We need a bare quadcopter frame for 18-inch propellers, sold as a kit through our dealers to people who build their own camera and survey aircraft. I expect about 300 a year. Buyers bring motors, boards and battery. Dealers will stock only one version, so it has to suit motors hung under the arms or standing on top, and the owner must be able to change over with hand keys. A broken arm has to come off in the field without opening the body.

It carries 3 kg of payload underneath and a 2.5 kg battery on top. Each motor pulls up to 50 N, and a fast roll twists its arm with 2 N m. At full thrust a motor shouldn't rise more than 2.5 mm, and it should stand within a degree of square to the body, measured about its arm. Keep 90 mm between propeller tips. The assembled bare frame must weigh under 1.3 kg and fit a 700 x 700 x 50 mm carton. Motors bolt on with M3 on circles from 19 to 30 mm, or four M4 on 30 mm. Their three leads have 6 mm plugs and need protection all the way to the body. Boards use 30.5 mm (M3) and 20 mm (M2) squares and stack 30 mm high. A 20 mm wide camera sits at the nose between the buyer's own 2 mm side plates. The tail holds a video antenna on an SMA bulkhead jack and two receiver antennas. It flies outdoors, with dust, damp and constant vibration.

Dealers will pay us about 550 euros, so it can't cost more than 350 to make. We have the usual small drone workshop: printers, a laser cutter, a lathe, mills, a router and a laminating bench. Outside we can get castings, mouldings, bent sheet, composite stock, springs, finishing and fasteners.

**Design reasoning**

**Where the propellers put the arms**

An 18-inch propeller is 457 mm across. With 90 mm between tips, neighbouring motors stand at least 547 mm apart, which is 774 mm across the diagonal. The carton sets the other end: with a motor seat about 49 mm wide, 700 mm allows (700 - 49) x 1.414 = 920 mm. Every extra millimetre of arm adds bending, so I stay near the short end and take 800 mm. The tips then clear each other by 108 mm, and the bare frame is 615 mm square. Since that fits the carton, the arms needn't fold, and I avoid a hinge at the place with the largest moment.

The body must stay out of the air stream. Each propeller sweeps to within 171 mm of the centre. I end the body at 142 mm on the diagonals, which leaves 29 mm in plan.

**Getting 50 N into a light body**

A flat arm cut from plate is the simple choice. To match the bending stiffness of a 20 x 16 mm tube (I = 4,590 mm4 after grinding), a solid bar 20 mm wide has to be 14 mm high. That is 280 mm2 of section against 112, or two and a half times the mass, and the motor leads would lie outside. A tube also protects them. Three 6 mm plugs bundle into a 13 mm circle, which passes the 16 mm bore.

The rise limit settles the tube's size. Taking 90 GPa for roll-wrapped carbon, the 176 mm of free tube lets the motor rise 50 x (236.5³ - 60.5³) / (3 x 90,000 x 4,590) = 0.5 mm. I estimate another 1.1 mm from clamps and body. A 16 x 14 mm tube would give 1.8 mm by itself and about 2.9 in all, which fails. An aluminium tube of the same section would add some 120 g per frame and use up the whole mass reserve, so the arms are carbon. At the root screw's hole the nominal stress is about 31 MPa (50 N x 247 mm on the drilled section), or some 90 MPa at the hole's edge, which is modest against the 500 MPa or so that such laminate stands.

At the root, a single plate would have to bend. The moment at the middle of the joint is 50 x 276.5 = 13.8 N m. On a strip 34 mm wide and 4.5 mm thick that makes 120 MPa and a lot of flex. Two thinner decks with a block between them turn it into a push in one and a pull in the other: 13.8 N m / 37.25 mm = 371 N each. The boards need 30 mm, so I set the decks 35 mm apart, and the whole height is 42.3 mm over the screw heads.

Each socket block takes four M2.5 screws from each deck. At 0.5 N m a screw pulls about 1,000 N, and with friction at 0.2 four of them hold 800 N against the 371. A 0.9 mm key on each end of the block sits in a 1 mm deep seat in the deck. It places and clocks the socket, and backs the screws if they slip.

**Decks: laminate or aluminium**

Carbon laminate would save about 210 g. It also costs several times as much as aluminium sheet, and a 1 mm seat would cut half the plies of a 2 mm deck. With carbon arms I estimate the frame at 1.18 kg without it, so the cost limit decides: 6061-T6, 2 mm on top and 2.5 mm below, where the payload hangs. Both are drilled and routed from sheet and anodised. With all 3 kg on one end of the bottom deck, a strip with 50 mm of net width spanning 150 mm between sockets sees 30 x 150 / 4 on 52 mm3, or 22 MPa. The battery puts about 28 MPa into the top deck in the same way.

The bottom deck carries the 30.5 and 20 mm board patterns and two 27 mm squares of M2.5 clearance holes for legs or payload. The top deck has 7 mm holes above those squares for the key, and long slots for battery straps. Both decks have slots for the camera's side plates, 20 mm apart inside.

**One mount, two ways up**

Bonded arms would be lightest, but they can't be changed in the field. I use a split collar at each end of the tube, 25 mm over a 20 mm H7 bore, with a 1.5 mm slit and two M2.5 pinch screws. A third M2.5 screw goes through the top of the collar into a 2.55 mm hole in the tube wall. It sets the depth, squares the arm and stops it from pulling out. All of these heads lie outside the body, so a tube is changed with six screws and one 1.5 mm key.

Two kinds of motor mount would cover motors above and below, but dealers want one kit. So the tube is drilled through both walls at its tip. The owner slackens the pinch screws, backs the locating screw out four turns, turns the mount over and drives the screw into the opposite hole.

The screw also guards against twist. Its tip stands 1.5 mm into the tube wall, so 2 N m at 10 mm radius is 200 N, or 53 MPa on the hole's edge, even with no help from the clamp. I keep the pinch screws to 0.2 N m because the collar's wall bends as it closes.

The mount is a shallow cup. Only 39 mm is free between its four bosses, too little for a motor of this class, so the motor bolts to the flat outer face and the cup takes the screw heads and leads. Radial slots cover M3 circles from 19 to 30 mm, and four of them widen to 4.3 mm at the outer end for M4. The wall has twelve sawn vents. Left open, the cup would bare the leads on the side away from the motor, so a 1 mm aluminium cover closes it, with four M2.5 screws in the bosses. It turns over with the mount, and the same 1.5 mm key takes it off to fit the motor.

**Making 1,200 sockets and 1,200 mounts**

Die casting would suit these shapes at ten times the number. At 1,200 a year the tools would eat the margin, and the bores would still need machining. Both are milled from 6061-T6 and anodised black. In the sockets that asks for pockets open to a cutter and deck threads that run out into them. The mounts' slits and vents suit a saw, the sockets' slits a small end mill. The sockets' lugs all point to the same side of the frame, which makes two left and two right sockets. The mounts' covers are routed from sheet, like the decks, and anodised black.

The tail has two turned aluminium standoffs and a printed PETG bracket between them. The bracket holds the SMA jack in a hexagon and the receiver antennas on two splayed prongs. A mould for 300 brackets a year would never pay. Tubes come ground, cut and drilled, and the screws are standard.

**Putting it together**

Sockets and standoffs are screwed to the bottom deck from below. The bracket slides down on the standoffs, and the boards and antenna jack go in while the body is open. The top deck drops over the keys. Then each tube goes in, locating screw first and pinch screws after, and its mount follows in the same way. The mount's cover goes on last. Every screw gets medium threadlocker. The leads need sleeves, since carbon conducts and chafes.

**Against the brief**

- Payload 3 kg, battery 2.5 kg: met for strength, at 22 and 28 MPa static. Full thrust, 200 N on at least 6.7 kg, trebles that to about 85, against a yield of 240. Fatigue at the holes is to be tested.
- Thrust 50 N: the tube and deck screws hold by hand sums. The collars, the mount's floor and buckling of the top deck, which I estimate at about ten times this load, are to be tested.
- Twist 2 N m: met for strength by the locating screws alone, at 53 MPa against the 300 or so that carbon laminate bears. Wear of the holes under reversing twist is still to be tested. Clamp friction may be as low as 2.5 N m at the loosest fit, and is to be tested.
- Rise 2.5 mm: estimated at 1.6, or 1.8 at the loosest fit; to be tested.
- Square within a degree: nominal play gives 0.14 degrees at each end of the tube, 0.29 in all. Thread and drilling tolerances add to that; to be measured.
- Tip gap 90 mm: met, 108.
- Mass 1.3 kg: estimated at about 1.18, of which the mounts' covers and their screws take 0.03. The margin is thin, so the first frame must be weighed.
- Carton: met, 615 x 615 x 42.3 mm.
- Motor, board, camera and antenna fits: met.
- Lead protection: the covered cup, the tube and the socket shield the leads, but the sleeves are missing from the parts list and must be added.
- Turning the motors over: met, with the 1.5 mm key.
- Changing an arm with the body closed: met for the screws. The leads must be unplugged too, so the instructions have to place their plugs within reach of the open sides.
- Outdoor use: anodising, stainless screws and threadlocker serve it. Pinch and standoff screws of blackened steel would rust first, so these are stainless like the others; vibration and damp, above all where carbon meets aluminium, are to be tested. Dust isn't kept out: the instructions must ask buyers to coat their boards, since side covers would shut off the leads' plugs.
- 350 euros: not costed, and the four covers and their screws add to it. Aluminium decks, one mount for both positions and no moulds or dies serve it; the milled sockets are the main risk. All pieces must be priced before release.

Some weak spots remain. The decks are heavier than laminate. A hanging motor's face is only 8 mm above the floor, so that build needs legs. This stays open: either the kit gains them, or you agree that buyers bring their own. The antenna jack's nut can be tightened only with the top deck off.

design.py (build123d, millimetres) builds the pieces and their assembly, and ends with product, the parts list, where each made piece names the folder of its shop programs. Its other words: bodies: what moves as one, the first standing still; joins: how the copies of a body hold; joints: a tree, each at 0 in the pose drawn; order: each copy with the way it comes from, and how far; show: about six seconds of the product at work; carries: the load of its use; yearly: how many are made in a year; spec: the ratings, loads, sizes and flows of such a product; tools: tool points with their payload.

FILE: design.py
"""Carbon quadcopter frame for 18-inch propellers: two decks, four clamped tube arms, four motor mounts. The nose is at -x."""
import math

from build123d import *
from build123d.topology import SkipClean


# Layout
WHEELBASE = 800
ARM_ANGLES = (-45, 45, 135, 225)  # the two rear arms, then the two front arms
LEFT, RIGHT = 1, -1  # the side of a clamp's lugs, seen from the centre
ARM_HANDS = (LEFT, LEFT, RIGHT, RIGHT)

# Button head screws
THREAD = 2.5
PITCH = 0.45
TAP_DRILL = 2.05
TAP_ROOM = 1.5  # a blind hole is drilled so much deeper than its thread
CLEARANCE = 2.7
BUTTON_D, BUTTON_H, BUTTON_KEY = 4.7, 1.4, 1.5  # ISO 7380
TOP_SCREW_L, BOTTOM_SCREW_L, LOCATING_SCREW_L, PINCH_SCREW_L = 6, 8, 4, 8

# Countersunk screws over the standoffs, ISO 10642
FLUSH_THREAD, FLUSH_PITCH, FLUSH_TAP_DRILL, FLUSH_CLEARANCE = 2, 0.4, 1.6, 2.2
FLUSH_HEAD_D, FLUSH_KEY, FLUSH_SCREW_L = 4.5, 1.3, 6

# Arm tube: stock 20 x 16 roll-wrapped carbon, which the tube maker grinds to f7, cuts to length and drills
TUBE_D = 20
TUBE_PLAY = 0.03  # in a collar, before it is anodised and clamped
TUBE_END_PLAY = 0.2  # to each shoulder, so that the locating screws alone set the tube's depth
TUBE_BORE = 16
TUBE_CHAMFER = 0.4  # outside for the collars, inside for the motor leads
TUBE_HOLE_D = 2.55  # close round a locating screw, which squares the motor face to the decks

# Clamp collar, the same at both ends of a tube
COLLAR_D = 25
COLLAR_BORE = TUBE_D  # bored H7
CABLE_WAY_D = 18  # behind the shoulder that stops the tube
LEAD_IN = 0.5
LUG_REACH = 17.5
LUG_T = 8
LUG_BLEND = 5.5
SPOT_FACE_D = 5
SLIT = 1.5
PINCH_Y = 15

# Socket: x runs outward from the block's outer face
SOCKET_FACE = 142  # from the centre of the frame
SOCKET_L, SOCKET_W, SOCKET_H = 36, 34, 35
SOCKET_COLLAR_L = 21.5
SOCKET_LUG_L = 17
SOCKET_PINCH_PITCH = 9
SOCKET_LOCATE_X = 11
SOCKET_SLIT_X = 1.5  # where the slit ends
SOCKET_GRIP = 30
DECK_SCREW_X = (-5.5, -31.5)
DECK_SCREW_Y = 14.5
WIRE_HOLE_X, WIRE_HOLE_D = -18.5, 12
POCKET_DEPTH = 5
POCKET_R = 1.6
WIDE_POCKET_X = (-24.5, -2.5)
WIDE_POCKET_H = 30
SCREW_PAD_L, SCREW_PAD_H = 6, 2  # thickens the flange under the outer screws
NARROW_POCKET_L, NARROW_POCKET_H = 6.5, 28
RELIEF_W, RELIEF_H, RELIEF_R = 21, 4.5, 5.5  # in the outer face, above and below the collar
RELIEF_DEPTH = 4
CABLE_MOUTH = 1  # chamfer where the leads leave for the body

# Seats in the decks' inner faces: a key on each end of a socket places it, clocks it and backs its screws in shear
SEAT_L, SEAT_W, SEAT_R, SEAT_DEPTH = 20, 18, 3, 1
KEY_H, KEY_PLAY, KEY_CHAMFER = 0.9, 0.1, 0.3

# Motor mount: x runs outward from the motor's axis, z from the tube's axis
# The motor bolts to the flat outer face; the cup takes its screw heads and leads.
# A mount fits either way up: as it stands for a motor that hangs under the arm, turned over for one on top.
CUP_D = 49
CUP_TOP, CUP_BOTTOM = 8.5, -13
CUP_WALL, CUP_FLOOR, CUP_BACK_WALL = 1.5, 2, 2
CUP_BACK_X, CUP_BACK_W = -32.5, 29
CUP_TAPER = 15
CUP_BLEND = 25
CUP_FILLET = 3.2
ARCH_BLEND = 5.5
BOSS_PITCH, BOSS_D = 31, 5
BOSS_THREAD_L = 6
COVER_T, COVER_PLAY = 1, 0.2  # the cover lies on the rim and the bosses, clear of the arch in the back wall
MOUNT_COLLAR_L = 28
MOUNT_LUG_L = 12
MOUNT_PINCH_PITCH = 6
MOUNT_LOCATE_X = -45.5
MOUNT_GRIP = 27
SLIT_SAW_D, SLIT_SAW_X, SLIT_SAW_Y = 25, -44, 21.5  # the saw's centre where the slit ends
VENT_W, VENT_PITCH, VENT_ROWS = 1.5, 3, 4
VENT_SAW_D, VENT_SAW_PATH = 12, 27  # the saw, and the radius on which its centre runs
VENT_ARCS = ((-106, 38), (-24, 48), (68, 38))  # start and sweep of that centre
SHAFT_RELIEF_D = 10
MOTOR_SLOT_W = 3.2  # for M3
MOTOR_CIRCLES = (19, 30)  # outrunner bolt circles, smallest and largest
MOTOR_SLOT_ANGLES = (45, 90, 135, 225, 270, 315)
MOTOR_BOLT_D = 4.3  # ISO 273 fine, for the 4 x M4 of motors with a 30 circle, at the ends of the slanted slots
LEAD_WINDOW_X, LEAD_WINDOW_W, LEAD_WINDOW_R = (-27.5, -15), (15, 20), 1.6

TOP_T, BOTTOM_T = 2, 2.5
PLATE_L, PLATE_WAIST = 266, 176
NOSE_W = 69
NOSE_FLANK = 36  # the 45 degree flank, along each axis
WAIST_RUN = 64  # from the centre to where the waist turns out to the corner
WAIST_R, FLANK_R, CORNER_R = 76, 20, 2
SMALL_HOLES = ((39.5, 79.5), (111.5, 49.5))
STANDOFF_X, STANDOFF_Y = 128.5, 14
CAMERA_W, CHEEK_T = 20, 2  # a 20 mm micro FPV camera between the buyer's two cheeks
TAB_X, TAB_L, TAB_PLAY = (-125, -114), 5, 0.2
PORT_X, PORT_L, PORT_W, PORT_R = 76, 10, 23, 1.6
PORT_HOLE_PITCH, KEY_HOLE_D = 27, 7
STRAP_SLOT_L, STRAP_SLOT_R = 52, 3
INNER_SLOT_Y, INNER_SLOT_W = 20, 21
OUTER_SLOT_Y, OUTER_SLOT_W = 64, 12.5
SLANT_SLOT_AT, SLANT_SLOT_L, SLANT_SLOT_W, SLANT_SLOT_R, SLANT_ANGLE = (69, 49), 31, 13.5, 5, 30
NOSE_NOTCH, TAIL_NOTCH, NOTCH_R = (6, 9), (12, 14), 1.6  # depth and width of each vee
BOTTOM_SLOT_L, BOTTOM_SLOT_W = 43, 16
CENTRE_HOLE_D = 8
STACK_PATTERNS = ((30.5, 3.2), (20, 2.2))  # flight controller and video transmitter: pitch, hole

# Standoff
STANDOFF_D = 6
STANDOFF_SEAT_D = 6.1  # in the bottom plate
STANDOFF_NECK_D = 5
STANDOFF_THREAD_L = 7.5
STANDOFF_CHAMFER = 0.3

SLEEVE_D, SLEEVE_BORE, SLEEVE_H = 8, 5.2, 12
WEB_T = 4
RING_X, RING_D, RING_H = 3.5, 15, 15
RING_BORE, RING_WELL = 13, 6  # take the nut of the video antenna's jack and its 8 mm socket, while the top plate is off
SMA_HOLE_D, SMA_PANEL, SMA_HEX = 6.5, 2, 8.2  # SMA bulkhead jack: 1/4-36 thread, 8 across flats
PRONG_ROOT, PRONG_ANGLE = (3.5, 10.5), 20
PRONG_L, PRONG_H, PRONG_ROOT_W, PRONG_TIP_W = 22.5, 7.5, 7, 2.5
GROOVE_L, GROOVE_W, GROOVE_H = 14, 1.8, 3
EYE_D, EYE_INSET = 3.5, 3.5

# Worked out
SOCKET_LUG_X = SOCKET_COLLAR_L - SOCKET_LUG_L / 2
MOUNT_END_X = CUP_BACK_X - MOUNT_COLLAR_L
MOUNT_LUG_X = MOUNT_END_X + MOUNT_LUG_L / 2
TUBE_START = SOCKET_FACE + SOCKET_COLLAR_L - SOCKET_GRIP + TUBE_END_PLAY
TUBE_L = WHEELBASE / 2 + MOUNT_END_X + MOUNT_GRIP - TUBE_END_PLAY - TUBE_START
ROOT_HOLE_X = SOCKET_FACE + SOCKET_LOCATE_X - TUBE_START
TIP_HOLE_X = WHEELBASE / 2 + MOUNT_LOCATE_X - TUBE_START
UNLOCK_TURNS = math.ceil((LOCATING_SCREW_L - (COLLAR_D - COLLAR_BORE) / 2) / PITCH)  # draw a locating screw's tip out of the tube
STANDOFF_L = SOCKET_H + SEAT_DEPTH
DECK_Z = BUTTON_H + BOTTOM_T  # the frame lies on its screw heads
ARM_Z = DECK_Z + SOCKET_H / 2
ROOF_Z = DECK_Z + SOCKET_H

DECK_SCREWS = [(x, side * DECK_SCREW_Y) for x in DECK_SCREW_X for side in (1, -1)]
SOCKET_PINCH_XS = [SOCKET_LUG_X + side * SOCKET_PINCH_PITCH / 2 for side in (-1, 1)]
MOUNT_PINCH_XS = [MOUNT_LUG_X + side * MOUNT_PINCH_PITCH / 2 for side in (-1, 1)]
STANDOFFS = [(STANDOFF_X, side * STANDOFF_Y) for side in (1, -1)]
VENT_ZS = [(row - (VENT_ROWS - 1) / 2) * VENT_PITCH for row in range(VENT_ROWS)]
FROM_BASE = (Align.CENTER, Align.CENTER, Align.MIN)
FROM_TOP = (Align.CENTER, Align.CENTER, Align.MAX)


def four(x, y):
    """A point and its mirror images in both axes."""
    return [(x, y), (-x, y), (-x, -y), (x, -y)]


def on_arms(points):
    """Points of a socket, as they lie in the plates at all four corners."""
    return [tuple(Vector(SOCKET_FACE + x, y).rotate(Axis.Z, angle))[:2] for angle in ARM_ANGLES for x, y in points]


def corners_at(sketch, points):
    return [sketch.vertices().sort_by_distance((x, y, 0))[0] for x, y in points]


# ---------------------------------------------------------------- plates

PORT_HOLES = [(side * PORT_X + x, y) for side in (1, -1) for x, y in four(PORT_HOLE_PITCH / 2, PORT_HOLE_PITCH / 2)]
WIRE_HOLES = on_arms([(WIRE_HOLE_X, 0)])
PLATE_HOLES = on_arms(DECK_SCREWS) + [(-x, y) for x, y in STANDOFFS] + [p for at in SMALL_HOLES for p in four(*at)]


def plate_outline(notched=False):
    """Waisted sides, a lobe over each socket, a faceted nose and tail."""
    lobe = [tuple(Vector(SOCKET_FACE, side * SOCKET_W / 2).rotate(Axis.Z, 45))[:2] for side in (-1, 1)]
    nose = (PLATE_L / 2, NOSE_W / 2)
    flank = (PLATE_L / 2 - NOSE_FLANK, NOSE_W / 2 + NOSE_FLANK)
    waist = (WAIST_RUN, PLATE_WAIST / 2)
    quarter = [nose, flank, *lobe, waist]
    half = quarter + [(-x, y) for x, y in reversed(quarter)]
    with BuildSketch() as outline:
        Polygon(*half, *[(x, -y) for x, y in reversed(half)], align=None)
        for points, radius in (([waist], WAIST_R), ([flank], FLANK_R), ([nose, *lobe], CORNER_R)):
            fillet(corners_at(outline, [p for at in points for p in four(*at)]), radius)
        if notched:  # for the camera lead and the video antenna
            for side, (depth, width) in ((-1, NOSE_NOTCH), (1, TAIL_NOTCH)):
                edge, root = side * PLATE_L / 2, (side * (PLATE_L / 2 - depth), 0)
                Polygon(root, (edge, -side * width / 2), (edge, side * width / 2), align=None, mode=Mode.SUBTRACT)
                fillet(corners_at(outline, [root]), NOTCH_R)
    return outline.sketch


def tab_slots():
    with BuildSketch() as slots:
        with Locations([(x, side * (CAMERA_W + CHEEK_T) / 2) for x in TAB_X for side in (1, -1)]):
            SlotOverall(TAB_L, CHEEK_T + TAB_PLAY)
    return slots.sketch


def cable_ports():
    with BuildSketch() as ports:
        with Locations((PORT_X, 0), (-PORT_X, 0)):
            RectangleRounded(PORT_L, PORT_W, PORT_R)
    return ports.sketch


def top_slots():
    with BuildSketch() as slots:
        for y, width in ((INNER_SLOT_Y, INNER_SLOT_W), (OUTER_SLOT_Y, OUTER_SLOT_W)):
            with Locations((0, y), (0, -y)):
                RectangleRounded(STRAP_SLOT_L, width, STRAP_SLOT_R)
        for x, y in four(*SLANT_SLOT_AT):
            with Locations((x, y)):
                RectangleRounded(SLANT_SLOT_L, SLANT_SLOT_W, SLANT_SLOT_R, rotation=-math.copysign(SLANT_ANGLE, x * y))
    return slots.sketch


def bottom_slots():
    with BuildSketch() as slots:
        with Locations((0, OUTER_SLOT_Y), (0, -OUTER_SLOT_Y)):
            RectangleRounded(BOTTOM_SLOT_L, BOTTOM_SLOT_W, STRAP_SLOT_R)
    return slots.sketch


def socket_seats():
    with BuildSketch() as seats:
        for angle, at in zip(ARM_ANGLES, WIRE_HOLES):
            with Locations(at):
                RectangleRounded(SEAT_L, SEAT_W, SEAT_R, rotation=angle)
    return seats.sketch


def make_top_plate():
    with BuildPart() as plate:
        extrude(plate_outline(notched=True), TOP_T)
        for cutout in (top_slots(), cable_ports(), tab_slots()):
            extrude(cutout, TOP_T, mode=Mode.SUBTRACT)
        extrude(socket_seats(), SEAT_DEPTH, mode=Mode.SUBTRACT)
        for points, d in ((PLATE_HOLES, CLEARANCE), (PORT_HOLES, KEY_HOLE_D), (WIRE_HOLES, WIRE_HOLE_D)):
            with Locations(points):
                Hole(d / 2)
        with Locations([(x, y, TOP_T) for x, y in STANDOFFS]):
            CounterSinkHole(FLUSH_CLEARANCE / 2, FLUSH_HEAD_D / 2, counter_sink_angle=90)
    return plate.part


def make_bottom_plate():
    with BuildPart() as plate:
        extrude(plate_outline(), BOTTOM_T)
        for cutout in (bottom_slots(), cable_ports(), tab_slots()):
            extrude(cutout, BOTTOM_T, mode=Mode.SUBTRACT)
        extrude(Plane.XY.offset(BOTTOM_T) * socket_seats(), -SEAT_DEPTH, mode=Mode.SUBTRACT)
        with Locations([(x, y, BOTTOM_T) for x, y in STANDOFFS]):
            Hole(STANDOFF_SEAT_D / 2, SEAT_DEPTH)
        with Locations(PLATE_HOLES + PORT_HOLES + STANDOFFS):
            Hole(CLEARANCE / 2)
        Hole(CENTRE_HOLE_D / 2)
        for pitch, d in STACK_PATTERNS:
            with GridLocations(pitch, pitch, 2, 2):
                Hole(d / 2)
    return plate.part


# ---------------------------------------------------------------- arms

BOSSES = four(BOSS_PITCH / 2, BOSS_PITCH / 2)


def clamp_section(hand):
    """A collar with its lugs, across the tube: y and z."""
    with BuildSketch() as section:
        Circle(COLLAR_D / 2)
        with Locations((hand * LUG_REACH / 2, 0)):
            Rectangle(LUG_REACH, LUG_T)
        fillet(corners_at(section, [(hand * COLLAR_D / 2, side * LUG_T / 2) for side in (1, -1)]), LUG_BLEND)
    return section.sketch


def tube_seat(grip, beyond):
    """Half the section of a collar's bore, from its mouth along +x: lead-in, seat, shoulder, cable way."""
    r = COLLAR_BORE / 2
    with BuildSketch() as section:
        Polygon((0, 0), (grip + beyond, 0), (grip + beyond, CABLE_WAY_D / 2), (grip, CABLE_WAY_D / 2), (grip, r), (LEAD_IN, r), (0, r + LEAD_IN), align=None)
    return section.sketch


def pinch_hole():
    """Upper lug tapped, lower lug cleared, and a spot face in each blend."""
    with BuildPart() as hole:
        Cylinder(THREAD / 2, LUG_T / 2, align=FROM_BASE)
        Cylinder(CLEARANCE / 2, LUG_T / 2, align=FROM_TOP)
        with Locations((0, 0, LUG_T), (0, 0, -LUG_T)):
            Cylinder(SPOT_FACE_D / 2, LUG_T)
    return hole.part


def cheek_pockets():
    """The two pockets in a socket's cheek: x and z."""
    inner, outer = WIDE_POCKET_X
    step, high = outer - SCREW_PAD_L, WIDE_POCKET_H / 2
    upper = [(outer, high - SCREW_PAD_H), (step, high - SCREW_PAD_H), (step - SCREW_PAD_H, high), (inner, high)]
    with BuildSketch() as pockets:
        Polygon(*upper, *[(x, -z) for x, z in reversed(upper)], align=None)
        with Locations((DECK_SCREW_X[1], 0)):
            Rectangle(NARROW_POCKET_L, NARROW_POCKET_H)
        fillet(pockets.vertices(), POCKET_R)
    return pockets.sketch


def face_reliefs():
    """The two reliefs in a socket's outer face, which run out through its top and bottom: y and z."""
    with BuildSketch() as reliefs:
        with Locations([(0, side * (SOCKET_H / 2 - RELIEF_H + RELIEF_W / 2)) for side in (1, -1)]):
            RectangleRounded(RELIEF_W, RELIEF_W, RELIEF_R)
    return reliefs.sketch


def deck_key():
    with BuildSketch() as key:
        with Locations((WIRE_HOLE_X, 0)):
            RectangleRounded(SEAT_L - KEY_PLAY, SEAT_W - KEY_PLAY, SEAT_R)
    return key.sketch


def socket(hand):
    with BuildPart() as block:
        Box(SOCKET_L, SOCKET_W, SOCKET_H, align=(Align.MAX, Align.CENTER, Align.CENTER))
        extrude(Plane.YZ * face_reliefs(), RELIEF_DEPTH, dir=(-1, 0, 0), mode=Mode.SUBTRACT)
        extrude(deck_key(), SOCKET_H / 2 + KEY_H, both=True)
        ends = block.edges().group_by(Axis.Z)
        chamfer(ends[0] + ends[-1], KEY_CHAMFER)
        with BuildSketch(Plane.YZ):
            Circle(COLLAR_D / 2)
        extrude(amount=SOCKET_COLLAR_L)
        extrude(Plane.YZ.offset(SOCKET_COLLAR_L) * clamp_section(hand), SOCKET_LUG_L, dir=(-1, 0, 0))
        # Tube seat, and behind it the cable way, open to the body at its full width
        way_l = SOCKET_L + SOCKET_COLLAR_L - SOCKET_GRIP
        revolve(Pos(SOCKET_COLLAR_L, 0) * Rot(Z=180) * tube_seat(SOCKET_GRIP, way_l), Axis.X, mode=Mode.SUBTRACT)
        chamfer(block.edges().filter_by(GeomType.CIRCLE).sort_by(Axis.X)[0], CABLE_MOUTH)
        with Locations((WIRE_HOLE_X, 0, 0)):
            Cylinder(WIRE_HOLE_D / 2, SOCKET_H, align=FROM_BASE, mode=Mode.SUBTRACT)
        for side in (1, -1):
            extrude(Plane.XZ.offset(side * SOCKET_W / 2) * cheek_pockets(), POCKET_DEPTH, dir=(0, side, 0), mode=Mode.SUBTRACT)
        # Threads for both plates, which run out into the pockets
        with Locations(DECK_SCREWS):
            Hole(THREAD / 2)
        # Clamp: locating screw, pinch screws and slit
        with Locations((SOCKET_LOCATE_X, 0, 0)):
            Cylinder(THREAD / 2, COLLAR_D / 2, align=FROM_BASE, mode=Mode.SUBTRACT)
        with Locations([(x, hand * PINCH_Y) for x in SOCKET_PINCH_XS]):
            add(pinch_hole(), mode=Mode.SUBTRACT)
        with BuildSketch(Plane.XZ):
            with Locations((SOCKET_SLIT_X + SOCKET_COLLAR_L / 2, 0)):
                SlotOverall(SOCKET_COLLAR_L, SLIT)
        extrude(amount=LUG_REACH, dir=(0, hand, 0), mode=Mode.SUBTRACT)
    return block.part


def make_left_socket():
    return socket(LEFT)


def make_right_socket():
    return socket(RIGHT)


def teardrop(inset=0, back_x=CUP_BACK_X):
    """The cup in plan, or a line so far inside its wall."""
    taper = math.radians(CUP_TAPER)
    half_w = lambda x: CUP_BACK_W / 2 - inset / math.cos(taper) + (x - CUP_BACK_X) * math.tan(taper)
    with BuildSketch() as plan:
        Circle(CUP_D / 2 - inset)
        Polygon((back_x, half_w(back_x)), (back_x, -half_w(back_x)), (0, -half_w(0)), (0, half_w(0)), align=None)
        fillet(plan.vertices().filter_by_position(Axis.X, back_x + 1, -1), CUP_BLEND + inset)
    return plan.sketch


def cup_room():
    """The inside of the cup, with four bosses standing in from its wall."""
    wall = teardrop(CUP_WALL, CUP_BACK_X + CUP_BACK_WALL)
    with BuildSketch() as room:
        add(wall)
        with Locations(BOSSES):
            Circle(BOSS_D / 2, mode=Mode.SUBTRACT)
        offset(amount=-CUP_FILLET)
        offset(amount=CUP_FILLET)  # in and out again rounds every inside corner
    return room.sketch


def arch_section():
    """The back wall, where the collar rises above the rim: y and z."""
    with BuildSketch() as section:
        Circle(COLLAR_D / 2)
        with Locations((0, (CUP_TOP + CUP_BOTTOM) / 2)):
            Rectangle(CUP_BACK_W, CUP_TOP - CUP_BOTTOM)
        fillet(corners_at(section, [(side * CUP_TOP, CUP_TOP) for side in (1, -1)]), ARCH_BLEND)
    return section.sketch


def vent_banks():
    """What the saw sweeps on its three arcs round the cup."""
    with BuildSketch() as banks:
        for start, sweep in VENT_ARCS:
            SlotArc(Edge.make_circle(VENT_SAW_PATH, start_angle=start, end_angle=start + sweep), VENT_SAW_D)
    return banks.sketch


def motor_slots():
    with BuildSketch() as slots:
        for angle in MOTOR_SLOT_ANGLES:
            with PolarLocations(sum(MOTOR_CIRCLES) / 4, 1, angle):
                SlotCenterToCenter((MOTOR_CIRCLES[1] - MOTOR_CIRCLES[0]) / 2, MOTOR_SLOT_W)
    return slots.sketch


def lead_window():
    (back, front), (narrow, wide) = LEAD_WINDOW_X, LEAD_WINDOW_W
    with BuildSketch() as window:
        Polygon((back, narrow / 2), (back, -narrow / 2), (front, -wide / 2), (front, wide / 2), align=None)
        fillet(window.vertices(), LEAD_WINDOW_R)
    return window.sketch


def make_motor_mount():
    underside = Plane.XY.offset(CUP_BOTTOM)
    with BuildPart() as mount:
        extrude(underside * teardrop(), CUP_TOP - CUP_BOTTOM)
        extrude(underside.offset(CUP_FLOOR) * cup_room(), CUP_TOP - CUP_BOTTOM, mode=Mode.SUBTRACT)
        extrude(Plane.YZ.offset(CUP_BACK_X) * arch_section(), CUP_BACK_WALL)
        with BuildSketch(Plane.YZ.offset(MOUNT_END_X)):
            Circle(COLLAR_D / 2)
        extrude(amount=MOUNT_COLLAR_L)
        extrude(Plane.YZ.offset(MOUNT_END_X) * clamp_section(LEFT), MOUNT_LUG_L)
        throat_l = MOUNT_COLLAR_L + CUP_BACK_WALL - MOUNT_GRIP
        revolve(Pos(MOUNT_END_X, 0) * tube_seat(MOUNT_GRIP, throat_l), Axis.X, mode=Mode.SUBTRACT)
        # Motor face
        for cutout in (motor_slots(), lead_window()):
            extrude(underside * cutout, CUP_FLOOR, mode=Mode.SUBTRACT)
        Hole(SHAFT_RELIEF_D / 2)
        with PolarLocations(MOTOR_CIRCLES[0] / 2, 2):
            Hole(MOTOR_SLOT_W / 2)
        with PolarLocations(MOTOR_CIRCLES[1] / 2, 4, MOTOR_SLOT_ANGLES[0]):
            Cylinder(MOTOR_BOLT_D / 2, -CUP_BOTTOM, align=FROM_TOP, mode=Mode.SUBTRACT)
        # Threads for a cover
        with Locations([(x, y, CUP_TOP) for x, y in BOSSES]):
            Hole(THREAD / 2, BOSS_THREAD_L)
            Hole(TAP_DRILL / 2, BOSS_THREAD_L + TAP_ROOM)
        # Clamp: locating screw, pinch screws and slit
        with Locations((MOUNT_LOCATE_X, 0, 0)):
            Cylinder(THREAD / 2, COLLAR_D / 2, align=FROM_BASE, mode=Mode.SUBTRACT)
        with Locations([(x, PINCH_Y) for x in MOUNT_PINCH_XS]):
            add(pinch_hole(), mode=Mode.SUBTRACT)
        with BuildSketch():
            SlotCenterPoint((MOUNT_END_X, SLIT_SAW_Y), (SLIT_SAW_X, SLIT_SAW_Y), SLIT_SAW_D)
        extrude(amount=SLIT / 2, both=True, mode=Mode.SUBTRACT)
        # Three banks of sawn vents: the wall is opened over each bank, and ribs stay between the cuts
        extrude(vent_banks(), VENT_ZS[-1] + VENT_W / 2, both=True, mode=Mode.SUBTRACT)
        ribs = (teardrop() - cup_room()) & vent_banks()
        with SkipClean():
            for z in VENT_ZS[:-1]:
                extrude(Pos(Z=z + VENT_W / 2) * ribs, VENT_PITCH - VENT_W, dir=(0, 0, 1), clean=False)
    return mount.part


def make_mount_cover():
    """Closes the cup over the motor's leads."""
    with BuildPart() as cover:
        extrude(teardrop(back_x=CUP_BACK_X + CUP_BACK_WALL + COVER_PLAY), COVER_T)
        with Locations(BOSSES):
            Hole(CLEARANCE / 2)
    return cover.part


# ---------------------------------------------------------------- tail

def make_standoff():
    with BuildPart() as standoff:
        Cylinder(STANDOFF_D / 2, STANDOFF_L - SLEEVE_H, align=FROM_BASE)
        Cylinder(STANDOFF_NECK_D / 2, STANDOFF_L, align=FROM_BASE)
        rims = standoff.edges().filter_by(GeomType.CIRCLE).sort_by(Axis.Z)
        chamfer([rims[0], rims[-1]], STANDOFF_CHAMFER)
        for end, thread, tap_drill in ((Rot(X=180), THREAD, TAP_DRILL), (Pos(0, 0, STANDOFF_L), FLUSH_THREAD, FLUSH_TAP_DRILL)):
            with Locations(end):
                Hole(thread / 2, STANDOFF_THREAD_L)
                Hole(tap_drill / 2, STANDOFF_THREAD_L + TAP_ROOM)
    return standoff.part


def make_antenna_bracket():
    sleeves = [(0, y) for _, y in STANDOFFS]
    with BuildPart() as bracket:
        Box(WEB_T, 2 * STANDOFF_Y, SLEEVE_H, align=FROM_TOP)
        with Locations(sleeves):
            Cylinder(SLEEVE_D / 2, SLEEVE_H, align=FROM_TOP)
        with Locations((RING_X, 0)):
            Cylinder(RING_D / 2, RING_H, align=FROM_TOP)
        # Two prongs, each with a groove for a receiver antenna and an eye for its tie
        for side in (1, -1):
            prong = Pos(PRONG_ROOT[0], side * PRONG_ROOT[1]) * Rot(Z=side * PRONG_ANGLE)
            with BuildSketch(prong):
                Polygon((-WEB_T, -PRONG_ROOT_W / 2), (PRONG_L, -PRONG_TIP_W / 2), (PRONG_L, PRONG_TIP_W / 2), (-WEB_T, PRONG_ROOT_W / 2), align=None)
            extrude(amount=-PRONG_H)
            with Locations(prong):
                Box(GROOVE_L, GROOVE_W, GROOVE_H, align=(Align.MIN, Align.CENTER, Align.MAX), mode=Mode.SUBTRACT)
                with Locations((PRONG_L - EYE_INSET, 0, -PRONG_H / 2)):
                    Cylinder(EYE_D / 2, PRONG_ROOT_W, rotation=(90, 0, 0), mode=Mode.SUBTRACT)
        with Locations([(x, y, -SLEEVE_H) for x, y in sleeves]):
            Cylinder(SLEEVE_BORE / 2, SLEEVE_H, align=FROM_BASE, mode=Mode.SUBTRACT)
        # The jack comes from below: a hexagon holds its body, and its nut draws it against the floor of the well
        with Locations((RING_X, 0)):
            Hole(RING_BORE / 2, RING_WELL)
            Hole(SMA_HOLE_D / 2)
        with BuildSketch(Plane.XY.offset(-RING_H)):
            with Locations((RING_X, 0)):
                RegularPolygon(SMA_HEX / 2, 6, major_radius=False)
        extrude(amount=RING_H - RING_WELL - SMA_PANEL, mode=Mode.SUBTRACT)
    return bracket.part


# ---------------------------------------------------------------- bought

def make_arm_tube():
    with BuildPart() as tube:
        with BuildSketch(Plane.YZ):
            Circle((TUBE_D - TUBE_PLAY) / 2)
            Circle(TUBE_BORE / 2, mode=Mode.SUBTRACT)
        extrude(amount=TUBE_L)
        chamfer(tube.edges().filter_by(GeomType.CIRCLE), TUBE_CHAMFER)
        # For the locating screws: one wall at the root, both at the tip
        with Locations((ROOT_HOLE_X, 0)):
            Cylinder(TUBE_HOLE_D / 2, TUBE_D, align=FROM_BASE, mode=Mode.SUBTRACT)
        with Locations((TIP_HOLE_X, 0)):
            Hole(TUBE_HOLE_D / 2)
    return tube.part


def make_button_screw(length):
    with BuildPart() as screw:
        with BuildSketch(Plane.XZ):
            with BuildLine():
                crown, rim = (BUTTON_KEY * 0.65, BUTTON_H), (BUTTON_D / 2, BUTTON_H * 0.15)
                Polyline(crown, (0, BUTTON_H), (0, -length), (THREAD / 2, -length), (THREAD / 2, 0), (BUTTON_D / 2, 0), rim)
                RadiusArc(crown, rim, BUTTON_D / 2)
            make_face()
        revolve(axis=Axis.Z)
        with BuildSketch(Plane.XY.offset(BUTTON_H)):
            RegularPolygon(BUTTON_KEY / 2, 6, major_radius=False)
        extrude(amount=-BUTTON_H * 0.7, mode=Mode.SUBTRACT)
    return screw.part


def make_standoff_screw():
    head_h = (FLUSH_HEAD_D - FLUSH_THREAD) / 2
    with BuildPart() as screw:
        Cone(FLUSH_THREAD / 2, FLUSH_HEAD_D / 2, head_h, align=FROM_TOP)
        Cylinder(FLUSH_THREAD / 2, FLUSH_SCREW_L, align=FROM_TOP)
        with BuildSketch():
            RegularPolygon(FLUSH_KEY / 2, 6, major_radius=False)
        extrude(amount=-head_h * 0.7, mode=Mode.SUBTRACT)
    return screw.part


if __name__ == "__main__":
    left_socket, right_socket, tube, mount = make_left_socket(), make_right_socket(), make_arm_tube(), make_motor_mount()
    cover = make_mount_cover()
    standoff, standoff_screw = make_standoff(), make_standoff_screw()
    top_screw, bottom_screw, locating_screw, pinch_screw = map(make_button_screw, (TOP_SCREW_L, BOTTOM_SCREW_L, LOCATING_SCREW_L, PINCH_SCREW_L))
    arms = [Pos(0, 0, ARM_Z) * Rot(Z=angle) for angle in ARM_ANGLES]
    roots = [arm * Pos(SOCKET_FACE, 0) for arm in arms]
    tips = [arm * Pos(WHEELBASE / 2, 0) for arm in arms]
    from_below = Rot(X=180)
    assembly = Compound(children=[
        Pos(0, 0, BUTTON_H) * make_bottom_plate(),  # Bottom plate-1
        Pos(0, 0, ROOF_Z) * make_top_plate(),  # Top plate-1
        *[root * left_socket for root, hand in zip(roots, ARM_HANDS) if hand == LEFT],  # Left socket
        *[root * right_socket for root, hand in zip(roots, ARM_HANDS) if hand == RIGHT],  # Right socket
        *[arm * Pos(TUBE_START, 0) * tube for arm in arms],  # Arm tube
        *[tip * mount for tip in tips],  # Motor mount
        *[tip * Pos(0, 0, CUP_TOP) * cover for tip in tips],  # Mount cover
        *[Pos(x, y, DECK_Z - SEAT_DEPTH) * standoff for x, y in STANDOFFS],  # Standoff
        Pos(STANDOFF_X, 0, ROOF_Z) * make_antenna_bracket(),  # Antenna bracket-1
        *[Pos(x, y, ROOF_Z + TOP_T) * top_screw for x, y in on_arms(DECK_SCREWS)],  # Top screw
        *[tip * Pos(x, y, CUP_TOP + COVER_T) * top_screw for tip in tips for x, y in BOSSES],  # Top screw
        *[Pos(x, y, ROOF_Z + TOP_T) * standoff_screw for x, y in STANDOFFS],  # Standoff screw
        *[Pos(x, y, BUTTON_H) * from_below * bottom_screw for x, y in on_arms(DECK_SCREWS) + STANDOFFS],  # Bottom screw
        *[root * Pos(SOCKET_LOCATE_X, 0, COLLAR_D / 2) * locating_screw for root in roots],  # Locating screw
        *[tip * Pos(MOUNT_LOCATE_X, 0, COLLAR_D / 2) * locating_screw for tip in tips],  # Locating screw
        *[root * Pos(x, hand * PINCH_Y, -LUG_T / 2) * from_below * pinch_screw for root, hand in zip(roots, ARM_HANDS) for x in SOCKET_PINCH_XS],  # Pinch screw
        *[tip * Pos(x, PINCH_Y, -LUG_T / 2) * from_below * pinch_screw for tip in tips for x in MOUNT_PINCH_XS],  # Pinch screw
    ])


def copies(name, first, last):
    return [f"{name}-{n}" for n in range(first, last + 1)]


ARMS = range(1, 5)
SOCKETS = dict(zip(ARMS, copies("Left socket", 1, 2) + copies("Right socket", 1, 2)))
OUTWARD = {n: Vector(1, 0).rotate(Axis.Z, angle) for n, angle in zip(ARMS, ARM_ANGLES)}
MOTOR_AT = {n: OUTWARD[n] * WHEELBASE / 2 + Vector(0, 0, ARM_Z) for n in ARMS}
UP, DOWN = [0, 0, 1], [0, 0, -1]
DECK_GREY, TWILL, ANODISED = "#35393c anodised", "#4e4f52 plastic", "#1c1d20 anodised"


def socket_steps(n):
    return [
        {"put": [SOCKETS[n]], "from": UP, "travel": 40},
        {"put": copies("Bottom screw", 4 * n - 3, 4 * n), "from": DOWN, "travel": 15},
    ]


def standoff_steps(n):
    return [
        {"put": [f"Standoff-{n}"], "from": UP, "travel": 40},
        {"put": [f"Bottom screw-{n + 16}"], "from": DOWN, "travel": 15},
    ]


def arm_steps(n):
    """Each locating screw goes in before its clamp is closed."""
    return [
        {"put": [f"Arm tube-{n}"], "from": OUTWARD[n], "travel": SOCKET_GRIP + 5},
        {"put": [f"Locating screw-{n}"], "from": UP, "travel": 10},
        {"put": copies("Pinch screw", 2 * n - 1, 2 * n), "from": DOWN, "travel": 20},
        {"put": [f"Motor mount-{n}"], "from": OUTWARD[n], "travel": MOUNT_GRIP + 5},
        {"put": [f"Locating screw-{n + 4}"], "from": UP, "travel": 10},
        {"put": copies("Pinch screw", 2 * n + 7, 2 * n + 8), "from": DOWN, "travel": 20},
        {"put": [f"Mount cover-{n}"], "from": UP, "travel": 20},
        {"put": copies("Top screw", 4 * n + 13, 4 * n + 16), "from": UP, "travel": 15},
    ]


def mount_joints(n):
    """A mount is pinned to its tube. It turns over only while its locating screw is backed out and its pinch screws are slack."""
    at = MOTOR_AT[n] + OUTWARD[n] * MOUNT_LOCATE_X
    return [
        {"name": f"mount {n} alignment", "type": "hinge", "on": "frame", "moves": f"mount {n}", "at": at, "axis": OUTWARD[n],
         "after": {f"mount {n} lock": 360 * UNLOCK_TURNS}, "lifted": True, "holds_by": [f"Motor mount-{n}", f"Arm tube-{n}"]},
        {"name": f"mount {n} lock", "type": "screw", "on": f"mount {n}", "moves": f"lock {n}", "at": at, "axis": UP, "pitch": PITCH,
         "range": [0, 360 * math.ceil(LOCATING_SCREW_L / PITCH)], "comes_out": True},
    ]


def all_mounts(joint, angle):
    return {f"mount {n} {joint}": angle for n in ARMS}


# The frame is sold bare: motors, propellers, boards, battery and their cables are the buyer's.
product = {
    "name": "18-inch carbon quadcopter frame",
    "yearly": 300,
    "pieces": {
        "Bottom plate": {"folder": "bottom_plate", "material": "aluminium 6061-T6", "finish": DECK_GREY},
        "Top plate": {"folder": "top_plate", "material": "aluminium 6061-T6", "finish": DECK_GREY},
        "Left socket": {"folder": "left_socket", "material": "aluminium 6061-T6", "finish": ANODISED},
        "Right socket": {"folder": "right_socket", "material": "aluminium 6061-T6", "finish": ANODISED},
        "Arm tube": {"bought": f"roll-wrapped 3K carbon fibre tube {TUBE_D} f7 x {TUBE_BORE} x {TUBE_L:g}, cut and drilled", "material": "carbon fibre", "finish": TWILL, "grams": 41},
        "Motor mount": {"folder": "motor_mount", "material": "aluminium 6061-T6", "finish": ANODISED},
        "Mount cover": {"folder": "mount_cover", "material": "aluminium 6061-T6", "finish": ANODISED},
        "Standoff": {"folder": "standoff", "material": "aluminium 6061-T6", "finish": ANODISED},
        "Antenna bracket": {"folder": "antenna_bracket", "material": "PETG", "finish": "black plastic"},
        # Every screw goes in with medium threadlocker: top and bottom screws at 0.5 N m, all others at 0.2 N m
        "Top screw": {"bought": f"ISO7380 M{THREAD}x{TOP_SCREW_L}", "finish": "stainless steel"},
        "Standoff screw": {"bought": f"ISO10642 M{FLUSH_THREAD}x{FLUSH_SCREW_L}", "finish": "stainless steel"},
        "Bottom screw": {"bought": f"ISO7380 M{THREAD}x{BOTTOM_SCREW_L}", "finish": "stainless steel"},
        "Locating screw": {"bought": f"ISO7380 M{THREAD}x{LOCATING_SCREW_L}", "finish": "stainless steel"},
        "Pinch screw": {"bought": f"ISO7380 M{THREAD}x{PINCH_SCREW_L}", "finish": "stainless steel"},
    },
    "bodies": {
        "frame": ["Bottom plate-1"],
        **{f"mount {n}": [f"Motor mount-{n}", *copies("Pinch screw", 2 * n + 7, 2 * n + 8), f"Mount cover-{n}", *copies("Top screw", 4 * n + 13, 4 * n + 16)] for n in ARMS},
        **{f"lock {n}": [f"Locating screw-{n + 4}"] for n in ARMS},
    },
    "joins": [[SOCKETS[n], f"Arm tube-{n}", "clamp"] for n in ARMS],
    "joints": [joint for n in ARMS for joint in mount_joints(n)],
    "order": [
        {"put": ["Bottom plate-1"]},
        *[step for n in ARMS for step in socket_steps(n)],
        *[step for n in (1, 2) for step in standoff_steps(n)],
        {"put": ["Antenna bracket-1"], "from": UP, "travel": 20},
        {"put": ["Top plate-1"], "from": UP, "travel": 30},
        {"put": copies("Top screw", 1, 16) + copies("Standoff screw", 1, 2), "from": UP, "travel": 15},
        *[step for n in ARMS for step in arm_steps(n)],
    ],
    "show": [
        {"move": all_mounts("lock", 360 * UNLOCK_TURNS), "seconds": 1.2},
        {"move": all_mounts("alignment", 180), "seconds": 3.6},
        {"move": all_mounts("lock", 0), "seconds": 1.2},
    ],
    "tools": [{"on": "Bottom plate-1", "at": [0, 0, BUTTON_H], "payload_kg": 3}],
    "carries": [{"on": ["Top plate-1"], "newtons": 25}, {"on": ["Bottom plate-1"], "newtons": 30}],  # a 6-cell pack and the payload
    "spec": {
        "size": [615, 615, 42],
        "grams": 1180,
        "mates": [["Bottom plate-1", "holes 30.5"], ["Bottom plate-1", "holes 20"], ["Motor mount-1", f"PCD {MOTOR_CIRCLES[1]}"]],
        "loads": [  # estimates: full thrust, and a propeller's gyroscopic moment in a fast roll
            *[{"on": f"Motor mount-{n}", "newtons": 50, "way": UP, "at": MOTOR_AT[n] + Vector(0, 0, CUP_BOTTOM)} for n in ARMS],
            *[{"joint": f"mount {n} alignment", "newton_metres": 2} for n in ARMS],
        ],
    },
}
